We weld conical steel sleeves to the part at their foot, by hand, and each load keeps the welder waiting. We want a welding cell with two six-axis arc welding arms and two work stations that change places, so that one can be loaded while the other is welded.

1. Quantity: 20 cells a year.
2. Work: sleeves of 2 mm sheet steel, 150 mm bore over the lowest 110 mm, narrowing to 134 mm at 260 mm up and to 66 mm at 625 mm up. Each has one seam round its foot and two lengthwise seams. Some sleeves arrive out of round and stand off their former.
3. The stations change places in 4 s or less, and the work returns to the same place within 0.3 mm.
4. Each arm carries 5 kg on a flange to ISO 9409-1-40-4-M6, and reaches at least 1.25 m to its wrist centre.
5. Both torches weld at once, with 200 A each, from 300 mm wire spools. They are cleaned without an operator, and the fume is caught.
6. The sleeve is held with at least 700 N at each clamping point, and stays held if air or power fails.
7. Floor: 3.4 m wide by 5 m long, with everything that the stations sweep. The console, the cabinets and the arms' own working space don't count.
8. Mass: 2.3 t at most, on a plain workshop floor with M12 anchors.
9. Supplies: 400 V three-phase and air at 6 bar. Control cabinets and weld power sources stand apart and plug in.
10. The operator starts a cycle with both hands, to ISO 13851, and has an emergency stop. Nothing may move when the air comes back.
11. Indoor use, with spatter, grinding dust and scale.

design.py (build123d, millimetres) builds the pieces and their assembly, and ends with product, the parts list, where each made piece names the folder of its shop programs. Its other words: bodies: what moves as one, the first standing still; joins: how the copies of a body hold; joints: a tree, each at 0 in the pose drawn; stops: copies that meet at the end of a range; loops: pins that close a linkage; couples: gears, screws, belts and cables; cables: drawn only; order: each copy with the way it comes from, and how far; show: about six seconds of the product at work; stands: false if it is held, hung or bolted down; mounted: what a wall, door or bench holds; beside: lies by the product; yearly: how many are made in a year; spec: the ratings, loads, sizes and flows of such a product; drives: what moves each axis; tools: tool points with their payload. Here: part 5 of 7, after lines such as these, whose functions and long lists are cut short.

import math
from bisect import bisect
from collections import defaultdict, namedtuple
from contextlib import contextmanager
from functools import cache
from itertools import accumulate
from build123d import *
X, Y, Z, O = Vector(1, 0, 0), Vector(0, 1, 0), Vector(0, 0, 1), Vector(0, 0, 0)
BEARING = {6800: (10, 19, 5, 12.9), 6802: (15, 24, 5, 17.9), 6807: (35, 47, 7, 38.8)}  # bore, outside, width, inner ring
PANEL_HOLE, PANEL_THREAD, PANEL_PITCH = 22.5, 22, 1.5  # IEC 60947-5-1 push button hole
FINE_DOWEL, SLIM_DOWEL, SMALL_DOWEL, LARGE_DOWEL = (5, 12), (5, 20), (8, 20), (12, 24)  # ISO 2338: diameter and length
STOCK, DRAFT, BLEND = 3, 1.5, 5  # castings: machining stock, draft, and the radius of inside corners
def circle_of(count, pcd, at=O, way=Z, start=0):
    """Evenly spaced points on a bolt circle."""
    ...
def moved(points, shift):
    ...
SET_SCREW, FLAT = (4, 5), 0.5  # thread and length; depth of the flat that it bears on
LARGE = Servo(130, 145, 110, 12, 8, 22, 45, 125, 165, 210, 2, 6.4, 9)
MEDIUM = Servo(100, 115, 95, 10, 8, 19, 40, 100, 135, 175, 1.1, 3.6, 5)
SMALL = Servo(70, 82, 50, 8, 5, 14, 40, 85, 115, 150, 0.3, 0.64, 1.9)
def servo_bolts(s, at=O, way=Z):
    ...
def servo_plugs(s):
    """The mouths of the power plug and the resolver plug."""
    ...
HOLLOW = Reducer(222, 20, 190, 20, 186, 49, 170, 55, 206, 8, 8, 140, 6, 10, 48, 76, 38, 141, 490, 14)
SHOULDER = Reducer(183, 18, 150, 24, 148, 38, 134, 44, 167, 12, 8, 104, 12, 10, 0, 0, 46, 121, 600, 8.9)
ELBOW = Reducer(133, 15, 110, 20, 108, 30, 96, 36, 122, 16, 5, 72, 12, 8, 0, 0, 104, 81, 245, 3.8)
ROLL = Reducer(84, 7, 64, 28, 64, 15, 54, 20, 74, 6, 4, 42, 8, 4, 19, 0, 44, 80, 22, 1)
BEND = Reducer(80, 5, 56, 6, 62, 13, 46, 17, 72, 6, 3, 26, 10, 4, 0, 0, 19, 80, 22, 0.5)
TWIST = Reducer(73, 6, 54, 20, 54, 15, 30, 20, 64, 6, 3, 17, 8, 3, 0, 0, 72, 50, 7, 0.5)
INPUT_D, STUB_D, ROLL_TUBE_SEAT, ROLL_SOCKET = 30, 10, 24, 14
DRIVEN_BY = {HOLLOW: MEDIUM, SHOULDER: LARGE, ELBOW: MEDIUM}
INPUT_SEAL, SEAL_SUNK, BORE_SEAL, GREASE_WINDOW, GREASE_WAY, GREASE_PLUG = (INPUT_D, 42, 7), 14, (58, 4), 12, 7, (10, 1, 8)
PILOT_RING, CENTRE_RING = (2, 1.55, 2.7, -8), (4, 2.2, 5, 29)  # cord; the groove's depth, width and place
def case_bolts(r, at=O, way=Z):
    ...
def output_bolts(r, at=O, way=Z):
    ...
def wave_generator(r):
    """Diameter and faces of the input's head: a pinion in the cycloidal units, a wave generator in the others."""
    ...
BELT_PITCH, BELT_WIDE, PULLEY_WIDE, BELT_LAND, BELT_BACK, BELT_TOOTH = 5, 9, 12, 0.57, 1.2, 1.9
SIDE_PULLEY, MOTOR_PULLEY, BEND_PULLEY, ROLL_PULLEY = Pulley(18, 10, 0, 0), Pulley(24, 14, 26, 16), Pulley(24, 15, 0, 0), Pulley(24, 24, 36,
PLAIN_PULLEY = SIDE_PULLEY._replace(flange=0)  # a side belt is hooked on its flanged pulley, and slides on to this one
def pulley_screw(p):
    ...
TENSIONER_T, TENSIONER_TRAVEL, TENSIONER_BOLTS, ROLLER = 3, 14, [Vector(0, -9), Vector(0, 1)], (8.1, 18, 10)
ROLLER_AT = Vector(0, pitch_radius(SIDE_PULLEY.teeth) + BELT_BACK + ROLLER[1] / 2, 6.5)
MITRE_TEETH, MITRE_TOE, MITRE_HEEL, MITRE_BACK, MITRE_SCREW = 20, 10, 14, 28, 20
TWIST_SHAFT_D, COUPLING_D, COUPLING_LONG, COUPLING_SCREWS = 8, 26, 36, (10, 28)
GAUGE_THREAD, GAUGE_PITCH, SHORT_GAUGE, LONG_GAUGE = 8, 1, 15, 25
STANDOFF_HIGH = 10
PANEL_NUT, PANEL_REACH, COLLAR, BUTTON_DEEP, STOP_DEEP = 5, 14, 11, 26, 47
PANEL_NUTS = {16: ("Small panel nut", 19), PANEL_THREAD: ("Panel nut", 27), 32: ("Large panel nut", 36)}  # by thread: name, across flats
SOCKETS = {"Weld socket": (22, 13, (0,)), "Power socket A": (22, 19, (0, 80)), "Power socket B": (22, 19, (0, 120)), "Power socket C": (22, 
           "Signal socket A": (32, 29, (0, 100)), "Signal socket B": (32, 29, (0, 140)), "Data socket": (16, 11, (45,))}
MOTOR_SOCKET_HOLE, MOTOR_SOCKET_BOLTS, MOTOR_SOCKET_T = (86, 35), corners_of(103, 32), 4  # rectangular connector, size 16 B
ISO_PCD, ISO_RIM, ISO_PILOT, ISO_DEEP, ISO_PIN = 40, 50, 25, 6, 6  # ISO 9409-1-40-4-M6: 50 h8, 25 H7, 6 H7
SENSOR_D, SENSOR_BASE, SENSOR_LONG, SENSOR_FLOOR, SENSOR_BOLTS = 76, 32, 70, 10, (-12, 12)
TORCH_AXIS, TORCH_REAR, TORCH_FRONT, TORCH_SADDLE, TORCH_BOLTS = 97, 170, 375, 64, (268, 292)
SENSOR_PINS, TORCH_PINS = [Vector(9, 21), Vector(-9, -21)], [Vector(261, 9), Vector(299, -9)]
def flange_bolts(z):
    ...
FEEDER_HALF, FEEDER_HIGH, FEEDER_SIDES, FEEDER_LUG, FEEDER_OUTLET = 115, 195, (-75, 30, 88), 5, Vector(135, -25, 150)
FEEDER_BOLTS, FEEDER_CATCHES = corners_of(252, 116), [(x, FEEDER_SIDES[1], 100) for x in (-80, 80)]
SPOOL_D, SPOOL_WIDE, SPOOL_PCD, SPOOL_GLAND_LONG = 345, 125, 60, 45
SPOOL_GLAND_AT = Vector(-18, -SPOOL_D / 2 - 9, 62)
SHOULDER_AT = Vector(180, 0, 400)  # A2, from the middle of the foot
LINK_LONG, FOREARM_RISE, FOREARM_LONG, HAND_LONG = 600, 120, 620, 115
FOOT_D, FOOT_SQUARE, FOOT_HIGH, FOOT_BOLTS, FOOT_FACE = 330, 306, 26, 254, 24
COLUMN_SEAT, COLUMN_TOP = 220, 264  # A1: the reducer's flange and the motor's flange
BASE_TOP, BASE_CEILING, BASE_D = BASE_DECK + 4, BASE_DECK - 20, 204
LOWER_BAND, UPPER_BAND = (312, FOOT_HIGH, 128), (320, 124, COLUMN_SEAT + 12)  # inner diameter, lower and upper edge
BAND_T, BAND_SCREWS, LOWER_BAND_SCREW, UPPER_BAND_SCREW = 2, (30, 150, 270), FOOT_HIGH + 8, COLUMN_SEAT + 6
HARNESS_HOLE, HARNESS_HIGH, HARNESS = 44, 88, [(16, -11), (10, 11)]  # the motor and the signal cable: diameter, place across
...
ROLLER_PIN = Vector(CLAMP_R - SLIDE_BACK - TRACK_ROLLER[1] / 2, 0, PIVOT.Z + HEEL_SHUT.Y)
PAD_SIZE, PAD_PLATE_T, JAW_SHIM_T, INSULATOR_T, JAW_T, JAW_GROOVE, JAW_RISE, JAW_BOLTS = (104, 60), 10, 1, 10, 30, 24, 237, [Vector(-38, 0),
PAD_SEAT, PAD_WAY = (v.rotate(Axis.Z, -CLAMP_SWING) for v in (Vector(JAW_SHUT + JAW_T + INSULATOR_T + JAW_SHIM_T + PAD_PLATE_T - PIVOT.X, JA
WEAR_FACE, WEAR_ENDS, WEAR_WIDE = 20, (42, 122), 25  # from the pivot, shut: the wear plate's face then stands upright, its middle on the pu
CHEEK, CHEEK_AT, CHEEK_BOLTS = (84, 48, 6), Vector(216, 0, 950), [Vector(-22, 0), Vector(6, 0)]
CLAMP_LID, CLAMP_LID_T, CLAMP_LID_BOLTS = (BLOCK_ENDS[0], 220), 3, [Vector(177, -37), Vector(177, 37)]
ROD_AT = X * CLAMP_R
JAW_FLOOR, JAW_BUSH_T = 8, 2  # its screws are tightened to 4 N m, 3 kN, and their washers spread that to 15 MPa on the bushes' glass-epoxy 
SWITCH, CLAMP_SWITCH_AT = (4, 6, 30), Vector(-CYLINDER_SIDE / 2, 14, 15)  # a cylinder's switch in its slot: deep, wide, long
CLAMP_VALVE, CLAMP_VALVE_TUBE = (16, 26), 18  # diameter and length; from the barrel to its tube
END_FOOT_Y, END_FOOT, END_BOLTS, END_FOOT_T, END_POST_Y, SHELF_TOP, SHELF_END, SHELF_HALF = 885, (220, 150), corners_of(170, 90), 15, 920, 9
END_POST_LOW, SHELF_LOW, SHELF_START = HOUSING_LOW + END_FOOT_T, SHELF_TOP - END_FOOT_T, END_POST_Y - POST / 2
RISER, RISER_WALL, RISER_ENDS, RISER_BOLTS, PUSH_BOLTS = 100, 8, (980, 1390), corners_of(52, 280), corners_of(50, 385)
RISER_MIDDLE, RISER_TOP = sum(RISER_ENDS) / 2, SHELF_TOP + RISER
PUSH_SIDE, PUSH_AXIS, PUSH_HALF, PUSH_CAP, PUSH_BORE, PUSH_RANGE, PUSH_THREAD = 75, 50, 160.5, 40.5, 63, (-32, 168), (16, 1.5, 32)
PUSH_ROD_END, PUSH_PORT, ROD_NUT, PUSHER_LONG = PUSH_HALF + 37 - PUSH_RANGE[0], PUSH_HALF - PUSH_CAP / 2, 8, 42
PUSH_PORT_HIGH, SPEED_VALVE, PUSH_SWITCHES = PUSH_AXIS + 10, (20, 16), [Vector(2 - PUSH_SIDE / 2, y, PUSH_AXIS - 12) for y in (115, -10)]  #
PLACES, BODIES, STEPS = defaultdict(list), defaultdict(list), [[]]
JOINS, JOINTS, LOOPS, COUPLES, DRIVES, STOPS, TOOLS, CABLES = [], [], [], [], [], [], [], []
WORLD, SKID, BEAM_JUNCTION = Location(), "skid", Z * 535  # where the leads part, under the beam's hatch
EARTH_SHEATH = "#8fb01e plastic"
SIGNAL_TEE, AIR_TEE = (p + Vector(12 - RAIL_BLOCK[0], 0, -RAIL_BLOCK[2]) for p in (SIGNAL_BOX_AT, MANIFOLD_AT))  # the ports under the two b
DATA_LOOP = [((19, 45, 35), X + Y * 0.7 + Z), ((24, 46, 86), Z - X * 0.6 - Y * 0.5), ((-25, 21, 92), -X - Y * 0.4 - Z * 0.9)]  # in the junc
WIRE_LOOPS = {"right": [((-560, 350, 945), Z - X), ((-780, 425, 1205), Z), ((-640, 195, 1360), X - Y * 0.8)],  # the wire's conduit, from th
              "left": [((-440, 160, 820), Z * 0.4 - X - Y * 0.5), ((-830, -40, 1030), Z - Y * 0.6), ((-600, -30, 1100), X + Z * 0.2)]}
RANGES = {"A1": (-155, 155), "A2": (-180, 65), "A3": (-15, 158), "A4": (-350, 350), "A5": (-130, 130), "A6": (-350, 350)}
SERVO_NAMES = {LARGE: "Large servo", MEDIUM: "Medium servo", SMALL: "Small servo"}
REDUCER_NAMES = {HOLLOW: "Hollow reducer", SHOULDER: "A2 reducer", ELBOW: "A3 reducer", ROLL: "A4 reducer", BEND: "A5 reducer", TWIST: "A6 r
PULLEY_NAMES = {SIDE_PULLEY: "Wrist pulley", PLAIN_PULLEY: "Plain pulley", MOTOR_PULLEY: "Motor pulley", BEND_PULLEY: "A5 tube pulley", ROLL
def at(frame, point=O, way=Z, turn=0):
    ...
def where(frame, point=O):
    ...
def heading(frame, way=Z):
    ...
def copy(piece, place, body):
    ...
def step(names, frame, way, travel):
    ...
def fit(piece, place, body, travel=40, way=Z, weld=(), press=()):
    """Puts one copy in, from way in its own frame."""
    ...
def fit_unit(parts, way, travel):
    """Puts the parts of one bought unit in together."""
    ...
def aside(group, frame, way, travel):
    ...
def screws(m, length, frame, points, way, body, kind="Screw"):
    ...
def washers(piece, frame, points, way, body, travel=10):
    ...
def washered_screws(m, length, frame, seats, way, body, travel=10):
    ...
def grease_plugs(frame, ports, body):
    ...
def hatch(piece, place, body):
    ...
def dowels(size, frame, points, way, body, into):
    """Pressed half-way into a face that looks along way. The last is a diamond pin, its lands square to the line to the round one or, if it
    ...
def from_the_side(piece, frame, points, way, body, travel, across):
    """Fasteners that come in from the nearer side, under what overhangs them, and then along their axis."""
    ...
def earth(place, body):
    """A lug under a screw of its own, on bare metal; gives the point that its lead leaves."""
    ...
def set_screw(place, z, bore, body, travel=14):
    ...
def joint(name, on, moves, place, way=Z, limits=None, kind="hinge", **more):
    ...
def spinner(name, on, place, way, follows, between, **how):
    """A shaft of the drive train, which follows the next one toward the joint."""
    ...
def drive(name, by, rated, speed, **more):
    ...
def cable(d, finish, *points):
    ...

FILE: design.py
def bearing(number, place, outer, inner, way, seat_in=None, shaft=None, travel=12):
    rings = fit_unit([(f"Bearing {number} outer ring", place, outer), (f"Bearing {number} inner ring", place, inner)], way, travel)
    JOINS.extend([ring, other, "press"] for ring, other in zip(rings, (seat_in, shaft)) if other)
    return rings


def servo(s, place, body, rotor_body, rotor_place=None, screw=25):
    name = SERVO_NAMES[s]
    stator, _, _, rotor = fit_unit([(f"{name} stator", place, body), (f"{name} brake", place, body), (f"{name} resolver", place, body), (f"{name} rotor", rotor_place or place, rotor_body)], -Z, s.reach + 10)
    if screw:
        screws(s.m, screw, place, servo_bolts(s, Z * -s.flange), -Z, body)
    return [stator, rotor]

def reducer(r, place, body, out_place, out_body, in_body, in_turn=0, way=Z, travel=10):
    name, shaft = REDUCER_NAMES[r], place * Pos(r.offset, 0, 0) * Rot(0, 0, in_turn)
    seals = [(f"{name} lip seal", place, body)]
    if r in DRIVEN_BY:
        seals += [(f"{name} O-ring", place * Pos(0, 0, PILOT_RING[3]), body)]
    if r.offset:
        seals += [(f"{name} bore seal", place * Pos(0, 0, wave_generator(r)[1] - BORE_SEAL[1]), body), (f"{name} centre O-ring", place * Pos(0, 0, CENTRE_RING[1] - CENTRE_RING[0] / 2 - r.depth), body)]
    *_, output, pinion = fit_unit([(f"{name} case", place, body), (f"{name} main bearing", place, body), *seals, (f"{name} output", out_place, out_body), (f"{name} input", shaft, in_body)], way, r.tail + travel)
    return shaft, [pinion, output]


def geared_axis(name, s, r, motor_place, body, shaft, unit, rated, speed, casting, sunk=SEAL_SUNK, screw=25):
    """The servo that turns a cycloidal reducer's input, and the seal between them."""
    rotor = f"{name} rotor"
    fit("Input seal", motor_place * Pos(0, 0, sunk - INPUT_SEAL[2]), body, sunk + 2, -Z, press=[casting])
    motor = servo(s, motor_place, body, rotor, shaft * Pos(0, 0, -r.tail - 6), screw)
    spinner(rotor, body, shaft, Z, name, unit, ratio=r.ratio, unit=True)
    drive(name, motor, rated, speed)


def pulley(p, place, body, way=Z, travel=30):
    name = fit(PULLEY_NAMES[p], place, body, travel, way)
    set_screw(place, pulley_screw(p), p.bore, body)
    return name


def mitre(bore, place, body):
    name = fit(f"Mitre gear bore {bore}", place, body, 90, -Z)
    set_screw(place, MITRE_SCREW, bore, body)
    return name


def belt(piece, place, body):
    STEPS[-1].append({"put": [name := copy(piece, place, body)], "in_place": "wound"})  # an endless belt, looped over its pulleys while slack
    return name


def grommet(hole, wall, place, body, on):
    JOINS.append([name := fit(f"Grommet {hole}x{wall}", place, body, wall + 4), on, "snap"])
    return name


def panel_part(piece, place, body, wall, cap=None, deep=0):
    fit_unit([(piece, place, body), *([(cap, place * Pos(0, 0, COLLAR), body)] if cap else [])], Z, 20)
    if cap:  # in from the side, under a hood
        STEPS[-1][-1] = {"put": STEPS[-1][-1]["put"], "path": [[0, 0, deep + 2], [0, -120, 0]]}
    fit(PANEL_NUTS[SOCKETS[piece][0] if piece in SOCKETS else PANEL_THREAD][0], place * Pos(0, 0, -wall - PANEL_NUT), body, 14, -Z)


def to_tee(tee):
    """Under the left rail, and up to a block on its outside."""
    return [(SKID, WORLD, (RAIL + 10 - SKID_HALF, tee.Y, 6), -X), (SKID, WORLD, (10 - SKID_HALF, tee.Y, 6), -X), (SKID, WORLD, tee, Z)]


def from_inlet(y):
    """From the back of a socket in the terminal box, through its gland and the rail."""
    return [(SKID, WORLD, TERMINAL_AT + Vector(x, y), X) for x in (PANEL_REACH - TERMINAL_DEEP, RAIL + 10)]


def build_supplies(rail):
    box, air = Pos(TERMINAL_AT), Pos(AIR_UNIT_AT)
    with aside("terminal box", WORLD, -X, 30):
        fit("Terminal box", box, SKID)
        for y, (piece, _) in zip(INLET_PLACES, INLETS):
            panel_part(piece, at(box, (-TERMINAL_DEEP, y, 0), -X), SKID, TERMINAL_T)
    screws(6, 12, box, moved(TERMINAL_BOLTS, X * -TERMINAL_T), -X, SKID, "Button screw")
    for y in INLET_PLACES[:-1]:
        grommet(INLET_HOLE, RAIL_WALL, at(box, (RAIL, y, 0), X), SKID, rail)
    fit("Terminal lid", box, SKID)
    screws(5, 10, box, moved(TERMINAL_LID_BOLTS, Z * TERMINAL_T), Z, SKID, "Button screw")
    fit("Air service unit", air, SKID, 30, -X)
    screws(6, 12, air, moved(AIR_UNIT_BOLTS, X * -AIR_UNIT_T), -X, SKID, "Button screw")
    signals, manifold = Pos(SIGNAL_BOX_AT), Pos(MANIFOLD_AT)
    for piece, place in (("Signal box", signals), ("Air manifold", manifold)):
        fit(piece, place, SKID, 30, -X)
        screws(6, 12, place, moved(RAIL_BLOCK_BOLTS, X * -AIR_UNIT_T), -X, SKID, "Button screw")
    end = Vector(-RAIL_BLOCK[0] / 2 - 5, RAIL_BLOCK[1], 0)
    cable(INLETS[-1][1], "black rubber", from_inlet(INLET_PLACES[-1])[0], (SKID, box, END_GLAND - Y * 8, Y), (SKID, box, END_GLAND + Y * 30, Y), (SKID, signals, (end.X, -end.Y, 0), Y))
    cable(AIR_HOSE, "blue plastic", (SKID, air, AIR_UNIT_AXIS + Vector(0, 7 - AIR_UNIT_HALF, -11), -Z), (SKID, air, (AIR_UNIT_AXIS.X, 7 - AIR_UNIT_HALF, 70), -Z), (SKID, air, (end.X, -170, 10), -Y), (SKID, manifold, end, -Y))
    cable(6, "black rubber", (SKID, air, AIR_UNIT_AXIS + Vector(-31, -64, 60), -X), (SKID, air, (-115, -64, 170), -Z), (SKID, air, (-50, -150, 50), -Y), *[(SKID, manifold, (end.X, y, RAIL_BLOCK[2] + 6), -Y) for y in (end.Y, -end.Y)], (SKID, signals, end, -Y))


def build_skid():
    middle = INLET_HIGH
    right = fit("Side rail", at(WORLD, (SKID_HALF - RAIL / 2, 0, middle), Y), SKID)
    cross = [fit("Cross rail", at(WORLD, (-CROSS_RAIL_LONG / 2, y, middle), X), SKID, 40, -Z, weld=[right]) for y in CROSS_RAILS]
    left = fit("Socket rail", at(WORLD, (RAIL / 2 - SKID_HALF, 0, middle), Y), SKID, 40, -X, weld=cross)
    with aside("cable tray", WORLD, Z, 140):
        tray = fit("Cable tray", Pos(BEAM_AT + Z * TRAY_LOW), SKID)
        clamp_bracket = fit("Tray bracket", clamp_place := at(WORLD, BEAM_AT + Vector(TRAY_BRACKET_X, 0, INLET_HIGH), X), SKID, 20, Y, weld=[tray])
    JOINS.extend([tray, rail, "weld"] for rail in (left, cross[1]))
    beam_pad = fit("Beam pad", Pos(BEAM_AT + Z * SKID_TOP), SKID, weld=cross[:2])
    arm_pads = {}
    for side, rail in ((1, right), (-1, left)):
        half = Rot(0, 0, 90 - 90 * side)
        for x, y in FOOT_PLATES:
            fit("Foot plate", Pos(side * x, y, 0) * half, SKID, 500, X, weld=[rail])
        fit("Corner pad", Pos(side * (CORNER_PAD[0] + SKID_HALF) / 2, CORNER_PAD[1] / 2, SKID_TOP + PAD_T / 2) * Rot(0, 90 - 90 * side, 0) * Pos(0, 0, -PAD_T / 2), SKID, 40, Z * side, weld=[rail])
        arm_pads[side] = fit("Arm pad", Pos(side * ARM_X, ARM_Y, SKID_TOP), SKID, weld=[rail, *cross[4:]])
        fit("Outrigger pad", Pos(side * OUTRIGGER_X, OUTRIGGER_Y, SKID_TOP), SKID, weld=[rail])
        fit("Side deck" if side > 0 else "Hatch deck", Pos(0, 0, SKID_TOP + DECK_T / 2) * Rot(0, 90 - 90 * side, 0) * Pos(0, 0, -DECK_T / 2), SKID, 40, Z * side, weld=[rail, *cross[:4]])
    fit("Middle deck", Pos(0, 0, SKID_TOP), SKID, weld=cross[1:])
    build_supplies(left)
    fit("Tray clamp", clamp_place * Pos(0, 0, (BEAM_T - CLAMP_BUSH_HIGH) / 2) * Rot(0, 0, -90), SKID, 20, -Z, press=[clamp_bracket])
    hatch("Deck hatch", at(WORLD, (-DECK_HATCH_AT.X, DECK_HATCH_AT.Y, SKID_TOP + DECK_T), Z, 90), SKID)
    for p in STOP_LEADS:
        grommet(STOP_LEAD_HOLE, PAD_T, Pos(BEAM_AT + p), SKID, beam_pad)
    for side in (1, -1):
        foot = Pos(side * ARM_X, ARM_Y, PAD_TOP)
        dowels(LARGE_DOWEL, foot, PEDESTAL_PINS, Z, SKID, arm_pads[side])
        with aside(f"pedestal {side}", WORLD, Z, 60):
            flange = fit("Pedestal flange", foot, SKID)
            tube = fit("Pedestal tube", foot * Pos(0, 0, PAD_T), SKID, weld=[flange])
            top = fit("Pedestal top", under_arm := at(foot, Z * (PAD_T + PEDESTAL_HIGH), Z, -90), SKID, weld=[tube])
        step([copy("Washer M16", foot * Pos(p + Z * PAD_T), SKID) for p in PEDESTAL_BOLTS], foot, Z, 10)
        screws(16, 40, foot, moved(PEDESTAL_BOLTS, Z * (PAD_T + PEDESTAL_WASHER[2])), Z, SKID)
        dowels(LARGE_DOWEL, under_arm, moved(FOOT_PINS, Z * PAD_T), Z, SKID, top)
        out = Pos(0, OUTRIGGER_Y, 0) * Rot(0, 0, 90 - 90 * side)
        with aside(f"outrigger {side}", WORLD, Z, 60):
            foot_plate = fit("Outrigger foot", out * Pos(OUTRIGGER_X, 0, PAD_TOP), SKID)
            tube = fit("Outrigger", at(out, (OUTRIGGER_ENDS[0], 0, PAD_TOP + PLATE_T + POST / 2), X), SKID, 40, Y, weld=[foot_plate])
            fit("Post seat", out * Pos(POST_X, 0, POST_SEAT - PLATE_T), SKID, weld=[tube])
            grommet(INLET_HOLE, POST_WALL, at(out, (OUTRIGGER_OUTLET, 0, PAD_TOP + PLATE_T), -Z), SKID, tube)
            screws(5, 10, out, [OUTRIGGER_CLIP + Z * (PAD_TOP + PLATE_T + POST / 2)], -Y, SKID, "Button screw")
        screws(10, 25, out, moved(OUTRIGGER_BOLTS, Vector(OUTRIGGER_X, 0, PAD_TOP + PLATE_T)), Z, SKID)
        post = out * Pos(POST_X, 0, POST_SEAT)
        with aside(f"post {side}", WORLD, Z, 60):
            flange = fit("Post flange", post, SKID)
            tube = fit("Post", post * Pos(0, 0, PLATE_T), SKID, weld=[flange])
            fit("Post seat", post * Pos(0, 0, PLATE_T + POST_LONG), SKID, weld=[tube])
        screws(10, 20, post, moved(POST_BOLTS, Z * PLATE_T), Z, SKID)
        cleaner = out * Pos(POST_X, 0, POST_TOP) * Rot(0, 0, 180)
        fit_unit([(f"Cleaner {part}", cleaner, SKID) for part in ("body", "head", "cutter")] + [("Cleaner knob", cleaner * Pos(CLEANER_KNOB), SKID)], Z, 150)
        screws(10, 20, cleaner, moved(POST_BOLTS, Z * CLEANER_FOOT), Z, SKID)
        regulator = post * Pos(REGULATOR_AT + Z * PLATE_T)
        fit_unit([("Regulator", regulator, SKID), ("Regulator knob", regulator * Pos(REGULATOR_AXIS + Z * 18), SKID)], X, 20)
        screws(5, 10, regulator, moved(REGULATOR_BOLTS, X * REGULATOR_T), X, SKID, "Button screw")
        inside = lambda y: [(SKID, out, (x, y, z), way) for x, z, way in ((OUTRIGGER_ENDS[1] + 22, 275, -Z), (OUTRIGGER_ENDS[1] - 20, 225, -X), (OUTRIGGER_OUTLET + 40, 225, -X), (OUTRIGGER_OUTLET, 192, -Z),
                                                                         (OUTRIGGER_OUTLET, 70, -Z), (SKID_HALF, 5, -X), (SKID_HALF - RAIL - 60, 5, -X))]
        cable(8, "blue plastic", (SKID, cleaner, (-CLEANER_HALF, -20, 90), -X - Z), (SKID, cleaner, (-82, -35, -20), -Z), (SKID, regulator, (28, 48, 35), -Z), (SKID, regulator, REGULATOR_AXIS + Y * 17, -Y))
        cable(8, "blue plastic", (SKID, regulator, REGULATOR_AXIS - Y * 17, -Y), (SKID, regulator, (28, -45, -35), -Z), *inside(4.5), *to_tee(AIR_TEE))
        cable(8, "black rubber", (SKID, cleaner, (-12, 62, 75), Y), (SKID, cleaner, (15, 108, 0), -Z), (SKID, cleaner, (-66, 80, -140), -X * 0.6 - Z), *inside(-4.5), *to_tee(SIGNAL_TEE))


def cartridge(label, frame, way, x, wrist, shaft_body):
    """A cross shaft with its bearings, mitre gear and pulley. One bearing goes on the shaft first, and a flat sleeve presses both rings of the other at once, so no force goes through the balls."""
    place = at(frame, X * x, way)
    with aside(label, place, Z, 50):
        shaft = fit("Cross shaft", place, shaft_body)
        ring, _ = bearing(6800, place * Pos(0, 0, CARTRIDGE_TOP - BEARING[6800][2]), wrist, shaft_body, -Z, shaft=shaft, travel=50)
        housing = fit("Cartridge", place, wrist, 50, -Z, press=[ring])
        bearing(6800, place * Pos(0, 0, MITRE_BACK), wrist, shaft_body, -Z, housing, shaft, 50)
        gear = mitre(STUB_D, place, shaft_body)
    screws(3, 12, place, cartridge_bolts(Z * CARTRIDGE_TOP), Z, wrist)
    return place, housing, gear, pulley(SIDE_PULLEY if x else PLAIN_PULLEY, place * Pos(0, 0, BELT_Y), shaft_body)


def arm_frames(x, a1, a2, a3):
    base = Pos(x, ARM_Y, PEDESTAL_TOP) * Rot(0, 0, -90)
    column = base * Rot(0, 0, a1)
    link = column * Pos(SHOULDER_AT) * Rot(0, a2 + 90, 0)
    arm = link * Pos(0, 0, LINK_LONG) * Rot(0, a3 - 90, 0)
    return base, column, link, arm, arm * Pos(FOREARM_LONG, 0, FOREARM_RISE)

def build_arm(side, x, *pose):
    f0, f1, f2, f3, f4 = arm_frames(x, *pose)
    column, link, arm, wrist, swing, hand = (f"{side} {part}" for part in ("column", "link", "arm", "wrist", "swing frame", "flange"))
    a1, a2, a3, a4, a5, a6 = (f"{side} {axis}" for axis in RANGES)
    for (axis, limits), now, on, moves, place, way in zip(RANGES.items(), (*pose, 0, 0, 0), (SKID, column, link, arm, wrist, swing), (column, link, arm, wrist, swing, hand),
                                                          (f0 * Pos(0, 0, COLUMN_SEAT - 20), f2 * Pos(0, SHOULDER_SEAT - 20, 0), f3 * Pos(0, ELBOW_SEAT - 15, 0), f3 * Pos(AXIS_4 + X * ROLL_SEAT), f4, f4 * Pos(TWIST_SEAT, 0, 0)), (Z, Y, Y, X, Y, X)):
        joint(f"{side} {axis}", on, moves, place, way, [v - now for v in limits])

    # A1
    with aside(f"{side} base and column", f0, Z, 60):
        casting = fit("Column", f1, column)
        fit("Harness clamp", f1 * Pos(0, 0, COLUMN_TOP - CLAMP_BUSH_HIGH), column, 30, press=[casting])
        dowels(SMALL_DOWEL, f1, [(HOLLOW.pcd / 2, 0, COLUMN_SEAT)], -Z, column, casting)
        pin = fit("Stop pin", stop := at(f1, A1_STOP_AT + Z * A1_STOP_DEEP, -Z), column)
        screws(6, 20, f1, [(A1_STOP_AT.X, 0, COLUMN_TOP)], Z, column)
        fit("Stop buffer", stop * Pos(0, 0, A1_STOP_NECK[1] - A1_BUFFER[2] - 2), column, press=[pin])
        grease_plugs(f1, A1_PORTS + A2_PORTS, column)
        shaft, unit = reducer(HOLLOW, at(f1, Z * COLUMN_SEAT, -Z, 180), column, at(f0, Z * COLUMN_SEAT, -Z), SKID, f"{a1} rotor")
        screws(8, 35, f1, case_bolts(HOLLOW, Z * (COLUMN_SEAT - HOLLOW.flange)), -Z, column)
        fit("Upper band", f1 * Pos(0, 0, UPPER_BAND[1]), column, 80, -Z)
        for a in BAND_SCREWS:
            screws(5, 10, f1, [radial(a) * (UPPER_BAND[0] / 2 + BAND_T) + Z * UPPER_BAND_SCREW], radial(a), column, "Button screw")
        with aside(f"{side} base", f0, -Z, 125):
            base = fit("Base", f0, SKID)
            fit("Harness clamp", at(f0, (1 - BASE_D / 2, 0, HARNESS_HIGH), X, -90), SKID, 30, -Z, press=[base])
            lower_band = fit("Lower band", f0 * Pos(0, 0, LOWER_BAND[1]), SKID, 160)
            grommet(HARNESS_HOLE, 2 * BAND_T, at(f0, (-LOWER_BAND[0] / 2 - BAND_T, 0, HARNESS_HIGH), -X), SKID, lower_band)
            for a in BAND_SCREWS:
                screws(5, 10, f0, [radial(a) * (LOWER_BAND[0] / 2 + BAND_T) + Z * LOWER_BAND_SCREW], radial(a), SKID, "Button screw")
            fit("Harness sleeve", f0 * Pos(0, 0, BASE_CEILING), SKID, 30, press=[base])
        washered_screws(10, 40, f0, output_bolts(HOLLOW, Z * BASE_CEILING), -Z, SKID, BASE_CEILING + 5)
    motors = [(column, at(f1, A1_MOTOR, -Z, 90), MEDIUM), (column, at(f1, SHOULDER_AT + Y * SHOULDER_MOTOR, -Y), LARGE), (arm, at(f3, Y * ELBOW_MOTOR, -Y, 180), MEDIUM)]
    geared_axis(a1, MEDIUM, HOLLOW, motors[0][1], column, shaft, unit, 400, 154, casting)
    fit("Eye bolt", at(f1, EYE_AT, Z, 60), column)

    # A2 and A3
    shaft, unit = reducer(SHOULDER, seat_place := at(f1, SHOULDER_AT + Y * SHOULDER_SEAT, -Y), column, at(f2, Y * SHOULDER_SEAT, -Y), link, f"{a2} rotor")
    screws(8, 35, seat_place, case_bolts(SHOULDER, Z * SHOULDER.flange), Z, column)
    geared_axis(a2, LARGE, SHOULDER, motors[1][1], column, shaft, unit, 600, 154, casting)
    fit("Link", f2, link, 40, -Y)
    fit("A2 washer ring", ring := at(f2, Y * LOWER_HUB.floor, -Y), link, 70)
    screws(10, 40, ring, output_bolts(SHOULDER, Z * WASHER_RING_T), Z, link)
    with aside(f"{side} elbow", f3, Y, 40):
        housing = fit("Arm housing", f3, arm)
        grease_plugs(f3, A3_PORTS, arm)
        shaft, unit = reducer(ELBOW, seat_place := at(f3, Y * ELBOW_SEAT, -Y), arm, at(f2, (0, ELBOW_SEAT, LINK_LONG), -Y), link, f"{a3} rotor")
        screws(5, 25, seat_place, case_bolts(ELBOW, Z * ELBOW.flange), Z, arm)
    fit("A3 washer ring", ring := at(f2, (0, UPPER_HUB.floor, LINK_LONG), -Y), link, 45)
    screws(8, 35, ring, output_bolts(ELBOW, Z * WASHER_RING_T), Z, link)
    geared_axis(a3, MEDIUM, ELBOW, motors[2][1], arm, shaft, unit, 230, 228, housing)
    for piece, hub in (("Shoulder lid", LOWER_HUB), ("Elbow lid", UPPER_HUB)):
        fit(piece, lid := at(f2, (0, hub.lid_face, hub.z), -Y), link)
        screws(4, 10, lid, lid_bolts(hub, Z * LID_T), Z, link, "Button screw")
    for way, p in LINK_BUFFERS + ELBOW_BUFFERS:
        fit("Buffer", at(f2, p, way), link, 12)
    for way, p in ((Z, A2_GAUGE), (-Z, A3_GAUGE)):
        fit("Long gauge", at(f2, p, way), link, LONG_GAUGE + 2)
    fit("Conduit guide", at(f2, (0, GUIDE_FACE, sum(GUIDE_BOLTS) / 2), -Y), link)
    for z in GUIDE_BOLTS:
        fit("Wide washer", washer := at(f2, (0, GUIDE_FACE - GUIDE_FLOOR, z), -Y), link, 45)
        screws(6, 20, washer, [Z * WIDE_WASHER[2]], Z, link)

    # A4, and the three concentric shafts
    roll_tube, bend_tube, twist_shaft = f"{a4} tube", f"{a5} tube", f"{a6} shaft"
    along = lambda place_x, turn=0, y=0: at(f3, AXIS_4 + Vector(place_x, y), X, turn)
    rear = f3 * Location(REAR_FACE)
    motors += [(arm, at(rear, p + Z * lift, -Z), SMALL) for p, lift in zip(MOTOR_PLACES, (0, SPACER_LONG, 0))]
    shaft, roll_unit = reducer(ROLL, along(ROLL_SEAT), arm, along(ROLL_SEAT), wrist, roll_tube, 90)
    screws(4, 16, along(ROLL_SEAT), case_bolts(ROLL, Z * ROLL.flange), Z, arm)
    with aside(f"{side} adapter", f3, X, 20):
        adapter = fit("Wrist adapter", along(ADAPTER_REAR), wrist)
        bearing(6802, along(ADAPTER_REAR + ADAPTER_BEARING), wrist, bend_tube, Z, adapter)
    screws(4, 16, along(ADAPTER_REAR), output_bolts(ROLL, Z * ADAPTER_FLOOR), Z, wrist)
    with aside(f"{side} drive shafts", rear, Z, 580):
        tube = fit("A5 drive tube", along(BEND_TUBE[0], 45), bend_tube)
        JOINS.append([fit("Steady bush", along(sum(BEND_TUBE) / 2), bend_tube, BEND_TUBE_LONG / 2 + 5), tube, "glue"])  # retaining compound
        with aside(f"{side} centre shaft", f3, X, 570):
            centre = fit("A6 drive shaft", along(TWIST_SHAFT[0], TWIST_TURN), twist_shaft)
            JOINS.append([fit("Shaft collar", along(BEND_TUBE[1] - BUSH[2] - END_PLAY - SLEEVES["Shaft collar"][2]), twist_shaft, 65), centre, "glue"])  # retaining compound
        fit("Bush", along(BEND_TUBE[1] - BUSH[2]), bend_tube, 55, press=[tube])
        middle_ring = bearing(6802, along(ROLL_BELT_X), roll_tube, bend_tube, -Z, shaft=tube, travel=60)[0]
        fit("Pulley spacer", along(BEND_BELT_X + PULLEY_WIDE), bend_tube, 60, -Z)
        bend_pulley = pulley(BEND_PULLEY, along(BEND_BELT_X, 45), bend_tube, -Z, 60)
        with aside(f"{side} outer tube", f3, X, 550):
            fit("A4 drive tube", along(ROLL_TUBE[0], 90), roll_tube)
            roll_pulley = pulley(ROLL_PULLEY, along(ROLL_BELT_X, 90), roll_tube, -Z)
        JOINS.append([middle_ring, roll_pulley, "press"])
    fit("A5 gear spacer", along(WRIST_REAR + STOCK), bend_tube, 80)
    fit("A5 gear shim", along(BEND_GEAR_BACK - SHIM_T), bend_tube, 60)
    bend_gear = mitre(15, at(f4, X * BEND_CROSS, -X, -45), bend_tube)
    fit("A6 gear spacer", along(BEND_TUBE[1]), twist_shaft, 45)
    fit("A6 gear shim", along(TWIST_GEAR_BACK - SHIM_T), twist_shaft, 25)
    twist_gear = mitre(TWIST_SHAFT_D, at(f4, X * TWIST_CROSS, -X, -TWIST_TURN), twist_shaft)
    with aside(f"{side} motor plate", rear, Z, 45):
        motor_plate = fit("Motor plate", rear, arm)
        dowels(SLIM_DOWEL, rear, MOTOR_PLATE_PINS, -Z, arm, motor_plate)
        step([copy("Nut bar", rear * Pos(p - Z * NUT_BAR_T), arm) for p in NUT_BARS], rear, -Z, 10)
        bearing(6802, rear, arm, bend_tube, -Z, motor_plate)
    screws(6, 25, rear, moved(MOTOR_PLATE_BOLTS, Z * MOTOR_PLATE_T), Z, arm)
    fit("Coupling", coupling := along(TWIST_SHAFT[0] - 21, TWIST_TURN), twist_shaft, 30, -Z)
    set_screw(coupling, COUPLING_SCREWS[1], TWIST_SHAFT_D, twist_shaft)
    with aside(f"{a4} motor", rear, Z, 50):
        roll_motor = servo(SMALL, motors[3][1], arm, f"{a4} rotor", along(ARM_REAR - MOTOR_PLATE_T, 187.5, -MOTOR_SPACING), 0)
        roll_driver = pulley(MOTOR_PULLEY, along(ROLL_BELT_X + PULLEY_WIDE, 187.5, -MOTOR_SPACING) * Rot(180, 0, 0), f"{a4} rotor", -Z, 40)
    with aside(f"{a5} motor", rear, Z, 50):
        bend_motor = servo(SMALL, motors[5][1], arm, f"{a5} rotor", along(ARM_REAR - MOTOR_PLATE_T, 7.5, MOTOR_SPACING), 0)
        bend_driver = pulley(MOTOR_PULLEY, along(BEND_BELT_X, 7.5, MOTOR_SPACING), f"{a5} rotor", Z, 40)
    roll_belt, bend_belt = belt("Motor belt", along(ROLL_BELT_X, 180), arm), belt("Motor belt", along(BEND_BELT_X), arm)
    for _, place, _ in motors[3::2]:
        screws(SMALL.m, 18, place, servo_bolts(SMALL, Z * -SMALL.flange), -Z, arm)
    spacer = fit("Motor spacer", rear * Pos(MOTOR_PLACES[1]), arm, 50)
    twist_motor = servo(SMALL, motors[4][1], arm, twist_shaft, along(ARM_REAR - MOTOR_PLATE_T - SPACER_LONG, TWIST_TURN), 80)
    set_screw(coupling, COUPLING_SCREWS[0], SMALL.shaft, twist_shaft, SMALL.side)  # through the key hole
    fit("Key hole plug", at(rear, MOTOR_PLACES[1] + KEY_HOLE_AT, Y), arm, 15, press=[spacer])
    for p in BELT_WINDOWS:
        fit("Service plug", f3 * Pos(p), arm, 15, press=[housing])

    # A5 and A6
    fit("Wrist housing", f4, wrist, 110, X)
    screws(5, 20, f4, collar_bolts(WRIST_BACK + COLLAR_LONG - 1), X, wrist)
    fit("Long gauge", at(f4, (WRIST_BACK + COLLAR_LONG - 1, 0, A4_GAUGE_R), X), wrist, LONG_GAUGE + 2)
    fit("Short gauge", at(f4, A5_GAUGE, Y), wrist, SHORT_GAUGE + 2)
    fit("Grease nipple", at(f4, WRIST_NIPPLE, -Z), wrist, 10)
    grease_plugs(f4, [(-Z, WRIST_DRAIN)], wrist)
    with aside(f"{side} swing frame", f4, X, 110):
        frame = fit("Swing frame", f4, swing)
        fit("Grease nipple", at(f4, SWING_NIPPLE, -Z), swing, 10)
        support = bearing(6807, at(f4, Y * -SWING_HALF, Y), swing, wrist, -Z, frame)[1]
    bend_seat = at(f4, Y * (WRIST_SEAT + BEND.flange), -Y)
    bend_input, bend_unit = reducer(BEND, bend_seat, wrist, bend_seat, swing, f"{a5} input", 10, -Z)
    screws(3, 12, bend_seat, case_bolts(BEND), -Z, wrist)
    screws(4, 16, f4, output_bolts(BEND, Y * SWING_FLOOR, Y), -Y, swing)
    with aside(f"{side} A6 reducer", f4, X, 90):
        twist_input, twist_unit = reducer(TWIST, twist_seat := at(f4, X * TWIST_SEAT, X), swing, twist_seat, hand, f"{a6} input", 9)
        hand_gear = mitre(STUB_D, at(f4, O, X, 9), f"{a6} input")
    screws(3, 12, twist_seat, case_bolts(TWIST, Z * TWIST.flange), Z, swing)
    with aside(f"{side} tool flange", face := at(f4, X * HAND_LONG, X), Z, 40):
        flange = fit("Tool flange", face, hand)
        fit("Diamond pin 6x12", face * Pos(ISO_PCD / 2, 0, -6), hand, 12, press=[flange])  # the pilot centres the sensor, and the pin only clocks it
    screws(3, 10, face, output_bolts(TWIST, Z * FLANGE_FLOOR), Z, hand)
    bend_cross, twist_cross, idler = (cartridge(f"{side} cartridge {k}", f4, way, place_x, wrist, body) for k, ((way, place_x), body) in enumerate(zip(CARTRIDGES, (f"{a5} cross shaft", f"{a6} cross shaft", f"{a6} idler"))))
    JOINS.append([support, idler[1], "press"])
    bend_wheel = pulley(PLAIN_PULLEY, bend_input * Rot(180, 0, 0) * Pos(0, 0, BELT_Y - WRIST_SEAT - BEND.flange), f"{a5} input")
    for way in (Y, -Y):
        tensioner = at(f4, way * WRIST_SIDE + X * TENSIONER_X, way)
        fit_unit([("Tensioner slide", tensioner, wrist), ("Tensioner roller", tensioner * Pos(ROLLER_AT), wrist)], Z, 20)
        screws(4, 10, tensioner, moved(TENSIONER_BOLTS, Z * TENSIONER_T), Z, wrist, "Button screw")
    side_belts = [belt(piece, cross[0] * Pos(0, 0, BELT_Y), wrist) for piece, cross in (("A5 belt", bend_cross), ("A6 belt", twist_cross))]
    for way in (Y, -Y):
        fit("Wrist cover", cover := at(f4, way * WRIST_SIDE, way), wrist)
        screws(4, 12, cover, moved(COVER_BOLTS, Z * COVER_FLOOR), Z, wrist)
    spinner(roll_tube, arm, along(ROLL_BELT_X), Z, a4, roll_unit, ratio=-ROLL.ratio, unit=True)
    spinner(f"{a4} rotor", arm, motors[3][1], Z, roll_tube, [roll_driver, roll_pulley], belt=roll_belt)
    spinner(f"{a5} input", wrist, bend_input, -Z, a5, bend_unit, ratio=-BEND.ratio, unit=True)
    spinner(f"{a5} cross shaft", wrist, bend_cross[0] * Pos(0, 0, 40), Z, f"{a5} input", [bend_cross[3], bend_wheel], belt=side_belts[0])
    spinner(bend_tube, wrist, along(WRIST_REAR), -Z, f"{a5} cross shaft", [bend_gear, bend_cross[2]], ratio=-1)
    spinner(f"{a5} rotor", arm, motors[5][1], -Z, bend_tube, [bend_driver, bend_pulley], belt=bend_belt)
    spinner(f"{a6} input", swing, twist_input, Z, a6, twist_unit, ratio=-TWIST.ratio, unit=True)
    spinner(f"{a6} idler", swing, idler[0] * Pos(0, 0, 40), Z, f"{a6} input", [idler[2], hand_gear], ratio=-1)
    spinner(f"{a6} cross shaft", wrist, twist_cross[0] * Pos(0, 0, 40), Z, f"{a6} idler", [twist_cross[3], idler[3]], belt=side_belts[1])
    spinner(twist_shaft, wrist, along(WRIST_REAR), -Z, f"{a6} cross shaft", [twist_gear, twist_cross[2]], ratio=-1)
    drive(a4, roll_motor, ROLL.torque, 343)
    drive(a5, bend_motor, BEND.torque, 384, **{"with": a4})
    drive(a6, twist_motor, TWIST.torque, 721, **{"with": a4})
    TOOLS.append({"on": flange, "at": where(face), "payload_kg": 5})

    # torch, feeder, spool and junction box
    fit_unit([("Collision sensor base", face, hand), ("Collision sensor head", face, hand)], Z, 20)
    screws(6, 20, face, flange_bolts(SENSOR_FLOOR), Z, hand)
    with aside(f"{side} torch bracket", f4, X, 20):
        bracket = fit("Torch bracket", at(f4, Y * BRACKET_WIDE / 2, -Y), hand)
        dowels(FINE_DOWEL, face, moved(SENSOR_PINS, Z * SENSOR_LONG), -Z, hand, bracket)
        dowels(FINE_DOWEL, f4, moved(TORCH_PINS, Z * BRACKET_TOP), Z, hand, bracket)
    screws(6, 25, f4, [(BRACKET_X + BRACKET_T, 0, z) for z in SENSOR_BOLTS], X, hand)
    fit_unit([(f"Torch {part}", f4, hand) for part in ("body", "holder", "neck", "nozzle")], Z, 30)
    screws(6, 25, f4, [(bolt, 0, BRACKET_TOP - BRACKET_T) for bolt in TORCH_BOLTS], -Z, hand)
    fit("Feeder bracket", at(f3, Z * FEEDER_PAD, Z, 90), arm)
    screws(8, 16, f3, moved(FEEDER_PAD_BOLTS, Z * FEEDER_PLATE_T), Z, arm)
    feeder = f3 * Pos(0, 0, FEEDER_PAD + FEEDER_RISE + FEEDER_PLATE_T)
    fit_unit([("Feeder body", feeder, arm), ("Feeder lid", feeder, arm)], Z, 30)
    screws(6, 20, feeder, moved(FEEDER_BOLTS, Z * FEEDER_LUG), Z, arm)
    from_the_side("Lock nut M6", feeder, moved(FEEDER_BOLTS, Z * -FEEDER_PLATE_T), -Z, arm, 13, Y)
    fit("Spool bracket", at(f1, Z * COLUMN_TOP, Z, 90), column)
    screws(10, 25, f1, moved(SPOOL_BOLTS, Z * SPOOL_PLATE_T), Z, column)
    spool = at(f1, SPOOL_AT, Y)
    fit_unit([("Spool case", spool, column), ("Spool gland", at(spool, SPOOL_GLAND_AT, -Y), column)], Z, 40)
    screws(8, 25, f1, circle_of(3, SPOOL_PCD, SPOOL_AT - Y * SPOOL_PLATE_T, Y), -Y, column)
    tail = f0 * Pos(TAIL_AT)
    step([copy("Standoff", tail * Pos(p), SKID) for p in BOARD_BOLTS], tail, Z, 10)
    fit("Resolver board", tail * Pos(0, 0, STANDOFF_HIGH), SKID)
    screws(3, 6, tail, moved(BOARD_BOLTS, Z * (STANDOFF_HIGH + BOARD_T)), Z, SKID)
    lug = earth(tail * Pos(BASE_EARTH) * Rot(0, 0, 180), SKID)
    cable(EARTH_LEAD, EARTH_SHEATH, (*lug, X), (SKID, tail, (-30, -58, 35), Z), (SKID, tail, (PANEL_REACH - JUNCTION_LONG / 2, -25, MOTOR_SOCKET_AT.Y), -X))
    with aside(f"{side} junction box", tail, Z, 30):
        hood = fit("Junction hood", tail * Rot(0, 0, 90), SKID)
        front = fit("Junction front", at(tail, X * (JUNCTION_LONG / 2 - JUNCTION_T), X), SKID, weld=[hood])
        fit("Socket panel", panel := at(tail, X * -JUNCTION_LONG / 2, X), SKID, 40, -Z, weld=[hood])
        fit("Junction rim", rim := at(tail, Z * (JUNCTION_HIGH + JUNCTION_T), Z, 90), SKID, weld=[hood])
        JOINS.append([fit("Harness seal", at(tail, (JUNCTION_LONG / 2, 0, HARNESS_HIGH - FOOT_FACE), X), SKID, JUNCTION_T + 4), front, "snap"])
        panel_part("Data socket", at(panel, DATA_SOCKET_AT, -Z), SKID, JUNCTION_T)
        fit("Motor socket", socket := at(panel, MOTOR_SOCKET_AT, -Z), SKID, 20)
        screws(4, 12, socket, moved(MOTOR_SOCKET_BOLTS, Z * MOTOR_SOCKET_T), Z, SKID)
        step([copy("Lock nut M4", at(socket, p - Z * JUNCTION_T, -Z), SKID) for p in MOTOR_SOCKET_BOLTS], socket, -Z, 14)
    screws(5, 12, tail, moved(JUNCTION_BOLTS, Z * JUNCTION_T), Z, SKID)
    fit("Junction gasket", rim * Pos(0, 0, JUNCTION_RIM_T), SKID, 10)  # the harness is drawn in and its contacts are pinned before the lid goes on
    fit("Junction lid", lid := rim * Pos(0, 0, JUNCTION_RIM_T + GASKET_T - GASKET_SQUEEZE), SKID, 10)
    screws(4, 10, lid, moved(JUNCTION_LID_BOLTS, Z * JUNCTION_T), Z, SKID, "Button screw")
    dress_arm((f0, f1, f2, f3, f4, feeder, spool), (column, link, arm, wrist, hand), motors, WIRE_LOOPS[side])

def dress_arm(frames, bodies, motors, wire_loop):
    f0, f1, f2, f3, f4, feeder, spool = frames
    column, link, arm, wrist, hand = bodies
    black, inlet, board = "black rubber", TAIL_AT.X - JUNCTION_LONG / 2 + PANEL_REACH, Z * (STANDOFF_HIGH + BOARD_T + 7)
    fan, split, elbow = Vector(TAIL_AT.X + 20, HARNESS[1][1], HARNESS_HIGH), Vector(0, 0, 312), Vector(150, -55, 35)  # where the leads leave the harness
    for plug in RESOLVER_PLUGS:
        cable(4, black, (SKID, f0, TAIL_AT + plug + board, Z), (SKID, f0, (TAIL_AT.X + 5, plug.Y, HARNESS_HIGH - 20), Z), (SKID, f0, fan, X))
    for (d, y), start in zip(HARNESS, ((SKID, f0, (inlet, HARNESS[0][1], FOOT_FACE + MOTOR_SOCKET_AT.Y), X), (SKID, f0, fan, X))):
        loop = [(SKID, f0, (x, y, z), way) for x, z, way in ((-172, HARNESS_HIGH, X), (-88, HARNESS_HIGH, X), (-38, 36, -Z), (-120, -270, -Z), (-60, -330, X), (0, -270, Z), (0, BASE_CEILING, Z))]
        cable(d, black, start, *loop, (column, f1, (0, y, COLUMN_TOP + 10), Z), (column, f1, split, Z))  # 1.1 m hang free in the pedestal, so A1 twists it by 140 degrees a metre
    cable(8, black, (SKID, f0, (inlet, 0, FOOT_FACE + DATA_SOCKET_AT.Y), X), *[(SKID, f0, TAIL_AT + Vector(p), way) for p, way in DATA_LOOP], (SKID, f0, TAIL_AT + BOARD_INLET + board, -Z))
    low, high, y = sum(GUIDE_BOLTS) / 2 - GUIDE_LONG / 2, sum(GUIDE_BOLTS) / 2 + GUIDE_LONG / 2, GUIDE_FACE - GUIDE_DEEP / 2
    bow = [(column, f1, (55, -270, 300), X * 0.8 - Y + Z * 0.7), (column, f1, (125, -310, 420), Z + X * 0.2 + Y * 0.15)]  # slack for A2's forward swing
    cable(CONDUIT_D, black, (column, f1, split + Z * 10, -Y - X * 0.2 - Z * 0.1), *bow, (link, f2, (-CONDUIT_X, y, low - 10), Z), (link, f2, (-CONDUIT_X, y, high + 10), Z),
          (link, f2, (40, y - 5, 600), Z + X * 0.5), (arm, f3, elbow - Y * 50, Y), (arm, f3, elbow, Y))
    for k, (body, place, s) in enumerate(motors):
        for n, mouth in enumerate(servo_plugs(s)):
            plug = (body, place, mouth, -Y)
            way = [[(column, f1, split, Z), (column, f1, (-20, -75, 380 + 12 * n), -X - Y * 0.5), (column, f1, (-160, -80, 390 + 20 * n), -X + Y * 0.3)],
                   [(column, f1, split, Z), (column, f1, (35, 60, 430), Z + Y), (column, f1, (110, 125 + 42 * n, 535), X + Z * 0.4)],
                   [(arm, f3, elbow, Y - Z), (arm, f3, (145, 0, -25 - 10 * n), Y - Z * 0.6), (arm, f3, (70, 135 + 38 * n, -125), -X)],
                   *[[(arm, f3, elbow, Z * 0.3 - Y), (arm, f3, (90, -150, 110 + 9 * n), Z - X), (arm, f3, (-110, -140 - 3 * k, 215 + 9 * n), -X)]] * 3][k]
            cable(8, black, *way, plug)
    bight = [(SKID, f0, (*p, CONDUIT_D / 2 - PEDESTAL_TOP), way) for p, way in (((-860, -180), Y), ((-860, -10), Y), ((-700, 150), X), ((-540, -10), -Y))]  # loose on the floor, it pays out as A1 turns
    cable(CONDUIT_D, black, *bight, (SKID, f0, (-300, -230, -230), X + Z * 0.8), (SKID, f0, (-40, -205, 0), Z + X * 0.3 - Y * 0.2), (link, f2, (CONDUIT_X, y - 10, 40), Z - Y * 0.1), (link, f2, (CONDUIT_X, y, low), Z), (link, f2, (CONDUIT_X, y, high + 10), Z),
          (link, f2, (110, -385, 620), Z + X * 0.2), (arm, f3, (190, -270, 150), Y + Z), (arm, feeder, (260, -70, 40), Z * 0.4 - X + Y * 0.4), (arm, feeder, (FEEDER_HALF + 25, -10, 70), -X))
    cable(32, black, (arm, feeder, FEEDER_OUTLET, X), (arm, f3, (330, -90, 290), X - Z - Y * 0.3), (arm, f3, (470, -150, 60), X - Z * 0.2), (wrist, f4, (-10, -135, 20), Z + X * 0.3), (hand, f4, (TORCH_REAR - 40, -5, TORCH_AXIS), X), (hand, f4, (TORCH_REAR, 0, TORCH_AXIS), X))
    cable(6, black, (arm, feeder, (FEEDER_HALF, -60, 110), X), (arm, f3, (330, -112, 290), X - Z - Y * 0.3), (arm, f3, (470, -172, 60), X - Z * 0.2), (wrist, f4, (10, -157, 0), Z + X),
          (hand, f4, (HAND_LONG + 15, -36, 0), Y))  # the collision sensor's lead follows the torch cable's loop
    cable(10, black, (column, spool, SPOOL_GLAND_AT - Y * SPOOL_GLAND_LONG, -Y), *[(column, f1, *point) for point in wire_loop], (arm, feeder, (-FEEDER_HALF - 20, 0, 70), X))


def build_clamp(name, frame, table):
    rod, links, lever = f"{name} rod", f"{name} links", f"{name} lever"
    foot, side, heel = frame * Pos(ROD_AT + Z * DISC_TOP), at(frame, PIVOT + Y * LEVER_T / 2, -Y), PIVOT + Vector(HEEL.X, 0, HEEL.Y)
    valves = [("Clamp speed valve", at(foot, (0, -CYLINDER_SIDE / 2, port), -Y), table) for port in CYLINDER_PORTS]
    cylinder = fit_unit([("Clamp cylinder", foot, table), ("Clamp piston", foot * Pos(0, 0, CYLINDER_STROKE), rod), ("Clamp switch", foot * Pos(CLAMP_SWITCH_AT), table), *valves], Z, 30)[:2]
    fit("Set screw M10x30", frame * Pos(ROD_AT + Z * (SLIDE_LOW + ROD_THREAD)), rod, 20)
    slide = fit("Clamp slide", at(frame, ROD_AT + Vector(0, HEEL_T / 2, SLIDE_LOW), -Y), rod, 20, Y)
    with aside(f"{name} block", frame, Z, 110):
        clamp = fit("Clamp block", frame, table)
        roller = fit("Track roller", at(frame, ROLLER_PIN - Y * TRACK_ROLLER[2] / 2, Y), table, 40, -X)
        fit("Dowel 10x35", at(frame, ROLLER_PIN - Y * 17.5, Y), table, 70, press=[clamp, roller])
    screws(6, 100, frame, moved(CYLINDER_BOLTS, ROD_AT + Z * BLOCK_BOLT_SEAT), Z, table)
    jaw = side * Location(Plane(PAD_SEAT + Z * LEVER_T / 2, x_dir=PAD_WAY, z_dir=Z.cross(PAD_WAY)))
    with aside(f"{name} lever", frame, Z, 90):
        bar = fit("Clamp lever", side, lever)
        fit("Wear plate", side * Rot(0, 0, -CLAMP_SWING) * Pos(0, 0, (LEVER_T - WEAR_WIDE) / 2), lever, 40, X, weld=[bar])
        fit("Jaw plate", jaw, lever, weld=[bar])
        for z, way in ((0, -Z), (PIVOT_BUSH[2], Z)):
            fit("Pivot bush", side * Pos(0, 0, z), lever, 25, way, press=[bar])
        fit("Dowel 12x40", side * Pos(HEEL), lever, 45, press=[bar])
        for way in (Y, -Y):
            with aside(f"{name} link {way.Y:+g}", frame, way, 15):
                link = fit("Toggle link", place := at(frame, SLIDE_PIN + way * (LEVER_T + HEEL_T) / 4, -Y, -TOGGLE_OPEN) * Pos(0, 0, -TOGGLE_T / 2), links)
                for x in (0, TOGGLE_LONG):
                    fit("Link bush", place * Pos(x, 0, 0), links, 15, press=[link])
        fit("Jaw shim", jaw * Pos(0, 0, PAD_PLATE_T), lever)
        fit("Insulator", jaw * Pos(0, 0, PAD_PLATE_T + JAW_SHIM_T), lever)
        fit("Jaw", jaw := jaw * Pos(0, 0, PAD_PLATE_T + JAW_SHIM_T + INSULATOR_T), lever)
        washers("Jaw bush", jaw, JAW_BOLTS, Z, lever, JAW_T)
        washers("Wide washer", jaw, moved(JAW_BOLTS, Z * (JAW_FLOOR + JAW_BUSH_T)), Z, lever, JAW_T)
        screws(6, 30, jaw, moved(JAW_BOLTS, Z * (JAW_FLOOR + JAW_BUSH_T + WIDE_WASHER[2])), Z, lever)
    fit("Dowel 12x90", at(frame, PIVOT - Y * BLOCK_HALF, Y), table, 95, press=[clamp])
    fit("Dowel 12x40", at(frame, SLIDE_PIN - Y * LEVER_T / 2, Y), rod, 70, press=[slide])
    fit("Clamp lid", frame * Pos(0, 0, LUG_TOP), table, 10)
    screws(5, 10, frame, moved(CLAMP_LID_BOLTS, Z * (LUG_TOP + CLAMP_LID_T)), Z, table, "Button screw")
    for way in (Y, -Y):
        fit("Cheek", cheek := at(frame, CHEEK_AT + way * BLOCK_HALF, way), table, 10)
        screws(5, 12, cheek, moved(CHEEK_BOLTS, Z * CHEEK[2]), Z, table, "Button screw")
    joint(name, table, rod, foot * Pos(0, 0, CYLINDER_HIGH), -Z, (0, CYLINDER_STROKE), "slide")
    joint(links, rod, links, frame * Pos(SLIDE_PIN), -Y, (0, TOGGLE_OPEN + 2))
    joint(lever, table, lever, frame * Pos(PIVOT), -Y, (0, CLAMP_SWING))
    LOOPS.append({"between": [links, lever], "at": where(frame, heel), "axis": heading(frame, Y)})
    STOPS.extend({"joint": name, "at": end, "between": cylinder[::-1]} for end in (0, CYLINDER_STROKE))
    DRIVES.append({"joint": name, "by": cylinder, "rated": 820, "peak": 990, "speed": 90})
    union, half = TABLE_DECK + UNION_TOP, CYLINDER_SIDE / 2
    for y, port in zip((-2.2, 2.2), CYLINDER_PORTS):
        z = DISC_TOP + port
        cable(4, "black plastic", (table, frame, (12, y, union), Z), (table, frame, (50, y, AIR_HIGH), X), (table, frame, (DRUM_D / 2 + 4, y, AIR_HIGH), X),
              (table, frame, (CLAMP_R - half - 8, -half + 4, (AIR_HIGH + z) / 2), Z * (z - AIR_HIGH) / 50 - Y), (table, frame, (CLAMP_R - CLAMP_VALVE[0] / 2, -half - CLAMP_VALVE_TUBE, z), X))
    cable(3, "black rubber", (table, frame, (7, 0, union), Z), (table, frame, (50, 0, AIR_HIGH + 3.2), X), (table, frame, (DRUM_D / 2 + 4, 0, AIR_HIGH + 3.2), X), (table, foot, CLAMP_SWITCH_AT + Z * (SWITCH[2] - 3), X))


def build_table(name, fixed, turn, inward, beam, pad):
    top = fixed * Rot(0, 0, turn)
    motor = at(fixed, TABLE_MOTOR + Z * TABLE_DECK, Z)
    joint(name, beam, name, fixed * Pos(0, 0, TABLE_SEAT + 20), Z, (-360, 360))
    dowels(SMALL_DOWEL, fixed, moved(HOUSING_PINS, Z * HOUSING_LOW), Z, beam, pad)
    with aside(f"{name} unit", fixed, Z, 90):
        housing = fit("Table housing", fixed, beam)
        for way, p in HOUSING_VENTS:
            fit("Vent plug", at(fixed, p, way), beam, VENT_DEEP + 2)
        dowels(SMALL_DOWEL, fixed, moved(TABLE_PLATE_PINS, Z * HOUSING_TOP), Z, beam, housing)
        top_plate = fit("Table plate", fixed * Pos(0, 0, HOUSING_TOP), beam)
        dowels(SMALL_DOWEL, fixed, [TABLE_CASE_PIN + Z * TABLE_SEAT], Z, beam, top_plate)
        grease_plugs(fixed * Pos(0, 0, HOUSING_TOP), TABLE_PORTS, beam)
        screws(8, 35, fixed, moved(TABLE_PLATE_BOLTS, Z * (TABLE_SEAT - 9)), Z, beam)
        shaft, unit = reducer(HOLLOW, at(fixed, Z * TABLE_SEAT, Z, -90), beam, top * Pos(0, 0, TABLE_SEAT), name, f"{name} rotor")
        screws(8, 40, fixed, case_bolts(HOLLOW, Z * (TABLE_SEAT + HOLLOW.flange)), Z, beam)
        hub = fit("Table hub", top, name)
        screws(10, 35, top, output_bolts(HOLLOW, Z * TABLE_HUB_FLOOR), Z, name)
        union, windows = fixed * Pos(0, 0, TABLE_DECK), top * Rot(0, 0, WINDOW_TURN)
        fit("Union collar", collar := windows * Pos(0, 0, TABLE_PILOT_TOP), name)
        screws(5, 40, collar, moved(UNION_COLLAR_BOLTS, Z * UNION_COLLAR[1]), Z, name)
        fit_unit([("Air union stem", union, beam), ("Air union sleeve", windows * Pos(0, 0, TABLE_DECK), name)], -Z, 330)
        screws(5, 20, union, moved(UNION_BOLTS, Z * -8), -Z, beam)
        geared_axis(name, MEDIUM, HOLLOW, motor, beam, shaft, unit, 400, 90, top_plate, HOUSING_DEEP + INPUT_SEAL[2], 0)
        washers("Washer M8", motor, servo_bolts(MEDIUM, Z * -MEDIUM.flange), -Z, beam)
        screws(MEDIUM.m, 25, motor, servo_bolts(MEDIUM, Z * (-MEDIUM.flange - MOTOR_WASHER[2])), -Z, beam)
    screws(8, 20, fixed, moved(HOUSING_BOLTS, Z * (HOUSING_LOW + HOUSING_FLANGE - 1)), Z, beam)
    holder = at(fixed, Z * TABLE_SEAT, Z, 90 - 90 * inward)
    fit_unit([("Brush holder", holder, beam), *[("Brush", holder * Pos(p), beam) for p in BRUSH_PLACES]], Z, 30)
    screws(6, 20, holder, moved(BRUSH_BOLTS, Z * 12), Z, beam)
    fit("Isolating sleeve", top, name, 90, press=[hub])
    fit("Isolating disc", top * Pos(0, 0, TABLE_HUB_TOP), name, 90)
    for p in TABLE_PINS:
        JOINS.append([fit("Ceramic dowel", top * Pos(p + Z * (TABLE_HUB_TOP - TABLE_DOWEL_DEEP + 0.5)), name, 30), hub, "glue"])  # retaining compound; pressed in, it would crack
    with aside(f"{name} track", top, Z, 90):
        fit("Brush track", top * Pos(0, 0, TRACK_LOW), name)
        fit("Slip ring", ring := top * Pos(0, 0, TRACK_LOW - SLIP_RING[2]), name, 20, -Z)
        screws(5, 12, ring, SLIP_RING_BOLTS, -Z, name, "Button screw")
    fit("Table disc", top * Pos(0, 0, DISC_TOP - DISC_T), name, 60)
    with aside(f"{name} stand", top, Z, 50):
        foot = fit("Stand foot", top * Pos(0, 0, DISC_TOP), name)
        tube = fit("Stand tube", windows * Pos(0, 0, STAND_LOW), name, weld=[foot])
        fit("Stand head", top * Pos(0, 0, DRUM_TOP - STAND_HEAD_T), name, weld=[tube])
        for a in range(0, 360, 360 // CLAMPS):
            grommet(AIR_HOLE, STAND_WALL, at(top, radial(a) * STAND_D / 2 + Z * AIR_HIGH, radial(a)), name, tube)
    fit("Set screw M8x25", at(collar, (UNION_D / 2 - FLAT + UNION_SCREW[1], 0, UNION_SCREW_Z), X), name, 60)
    for piece, z in (("Isolating bush", STAND_LOW), ("Table washer", STAND_LOW + ISOLATOR_FLANGE)):
        washers(piece, top, moved(TABLE_BOLTS, Z * z), Z, name, 60)
    screws(10, 80, top, moved(TABLE_BOLTS, Z * (STAND_LOW + ISOLATOR_FLANGE + TABLE_WASHER[2])), Z, name)
    with aside(f"{name} drum", top, Z, 340):
        drum = fit("Drum", at(top, Z * DRUM_LOW, Z, DRUM_TURN), name)
        fit("Drum foot", top * Pos(0, 0, DISC_TOP), name, 40, -Z, weld=[drum])
        fit("Drum top", top * Pos(0, 0, DRUM_TOP - DRUM_RING_T), name, weld=[drum])
        for a in range(0, 360, 360 // CLAMPS):
            grommet(AIR_HOLE, DRUM_T, at(top, radial(a) * DRUM_D / 2 + Z * AIR_HIGH, radial(a)), name, drum)
    screws(6, 16, top, moved(DRUM_BOLTS, Z * DRUM_LOW), Z, name)
    with aside(f"{name} mandrel", top, Z, 45):
        fit("Mandrel", top * Pos(0, 0, DRUM_TOP), name)
        fit("Set screw M20x60", at(top, Z * (DRUM_TOP - STAND_HEAD_T - STAND_SPIGOT), -Z), name)
    for k in range(CLAMPS):
        build_clamp(f"{name} clamp {k + 1}", top * Rot(0, 0, 360 * k / CLAMPS), name)
    for side in (-1, 1):  # weld return leads
        knee = (beam, holder, (side * 150, 265, 672 - TABLE_SEAT), X * side * 0.45 + Y * 0.2 - Z)
        cable(42, "black rubber", (beam, holder, (side * HOLDER_HALF, BRUSH_R, 42), X * side), knee)
        inlet = (beam, holder, (side * BEAM_HALF, TABLE_Y - BEAM_SIDE_HOLES[1][0], BEAM_SIDE_HOLES[1][1] - TABLE_SEAT), -X * side)
        cable(42, "white fabric", knee, (beam, holder, (side * 176, 300, 520 - TABLE_SEAT), -Z), inlet)
        cable(16, "black rubber", inlet, (beam, holder, (0, TABLE_Y, BEAM_JUNCTION.Z - TABLE_SEAT), Y))  # out of its sleeve
    return motor, union


def build_end(name, frame, beam, table):
    with aside(f"{name} bracket", frame, Y + Z * 0.2, 60):
        foot = fit("End foot", frame * Pos(0, END_FOOT_Y, HOUSING_LOW), beam)
        post = fit("End post", frame * Pos(0, END_POST_Y, END_POST_LOW), beam, weld=[foot])
        shelf = fit("Shelf", frame * Pos(0, 0, SHELF_LOW), beam, weld=[post])
        fit("Outer gusset", web := at(frame, X * -PLATE_T / 2, X), beam, weld=[post, shelf])
        fit("Inner gusset", web, beam, weld=[post, foot])
        fit("Riser", at(frame, (0, RISER_ENDS[0], SHELF_TOP + RISER / 2), Y), beam, 40, -Y)
        washered_screws(8, 30, frame, moved(RISER_BOLTS, Vector(0, RISER_MIDDLE, SHELF_LOW)), -Z, beam)
        place = frame * Pos(0, RISER_MIDDLE, RISER_TOP)
        fittings = [*[("Speed valve", at(place, (-PUSH_SIDE / 2, y, PUSH_PORT_HIGH), -X), beam) for y in (-PUSH_PORT, PUSH_PORT)], *[("End cylinder switch", at(place, p, -Y), beam) for p in PUSH_SWITCHES]]
        cylinder = fit_unit([("End cylinder", place, beam), ("End cylinder rod", place, name), *fittings], Z, 30)[:2]
        from_the_side("Screw M8x16", place, moved(PUSH_BOLTS, Z * 6), Z, beam, 17, X)
        fit("Rod nut", rod_end := at(place, (0, -PUSH_ROD_END, PUSH_AXIS), -Y), name)
        fit("Pusher", rod_end * Pos(0, 0, ROD_NUT), name)
    screws(10, 25, frame, moved(END_BOLTS, Vector(0, END_FOOT_Y, END_POST_LOW)), Z, beam)
    joint(name, beam, name, place * Pos(0, -PUSH_HALF, PUSH_AXIS), -Y, PUSH_RANGE, "slide", after={table: 180 / CLAMPS})  # its whole stroke passes between two clamps
    STOPS.extend({"joint": name, "at": end, "between": cylinder[::-1]} for end in PUSH_RANGE)
    DRIVES.append({"joint": name, "by": cylinder, "rated": 1550, "peak": 1870, "speed": 200})
    return place
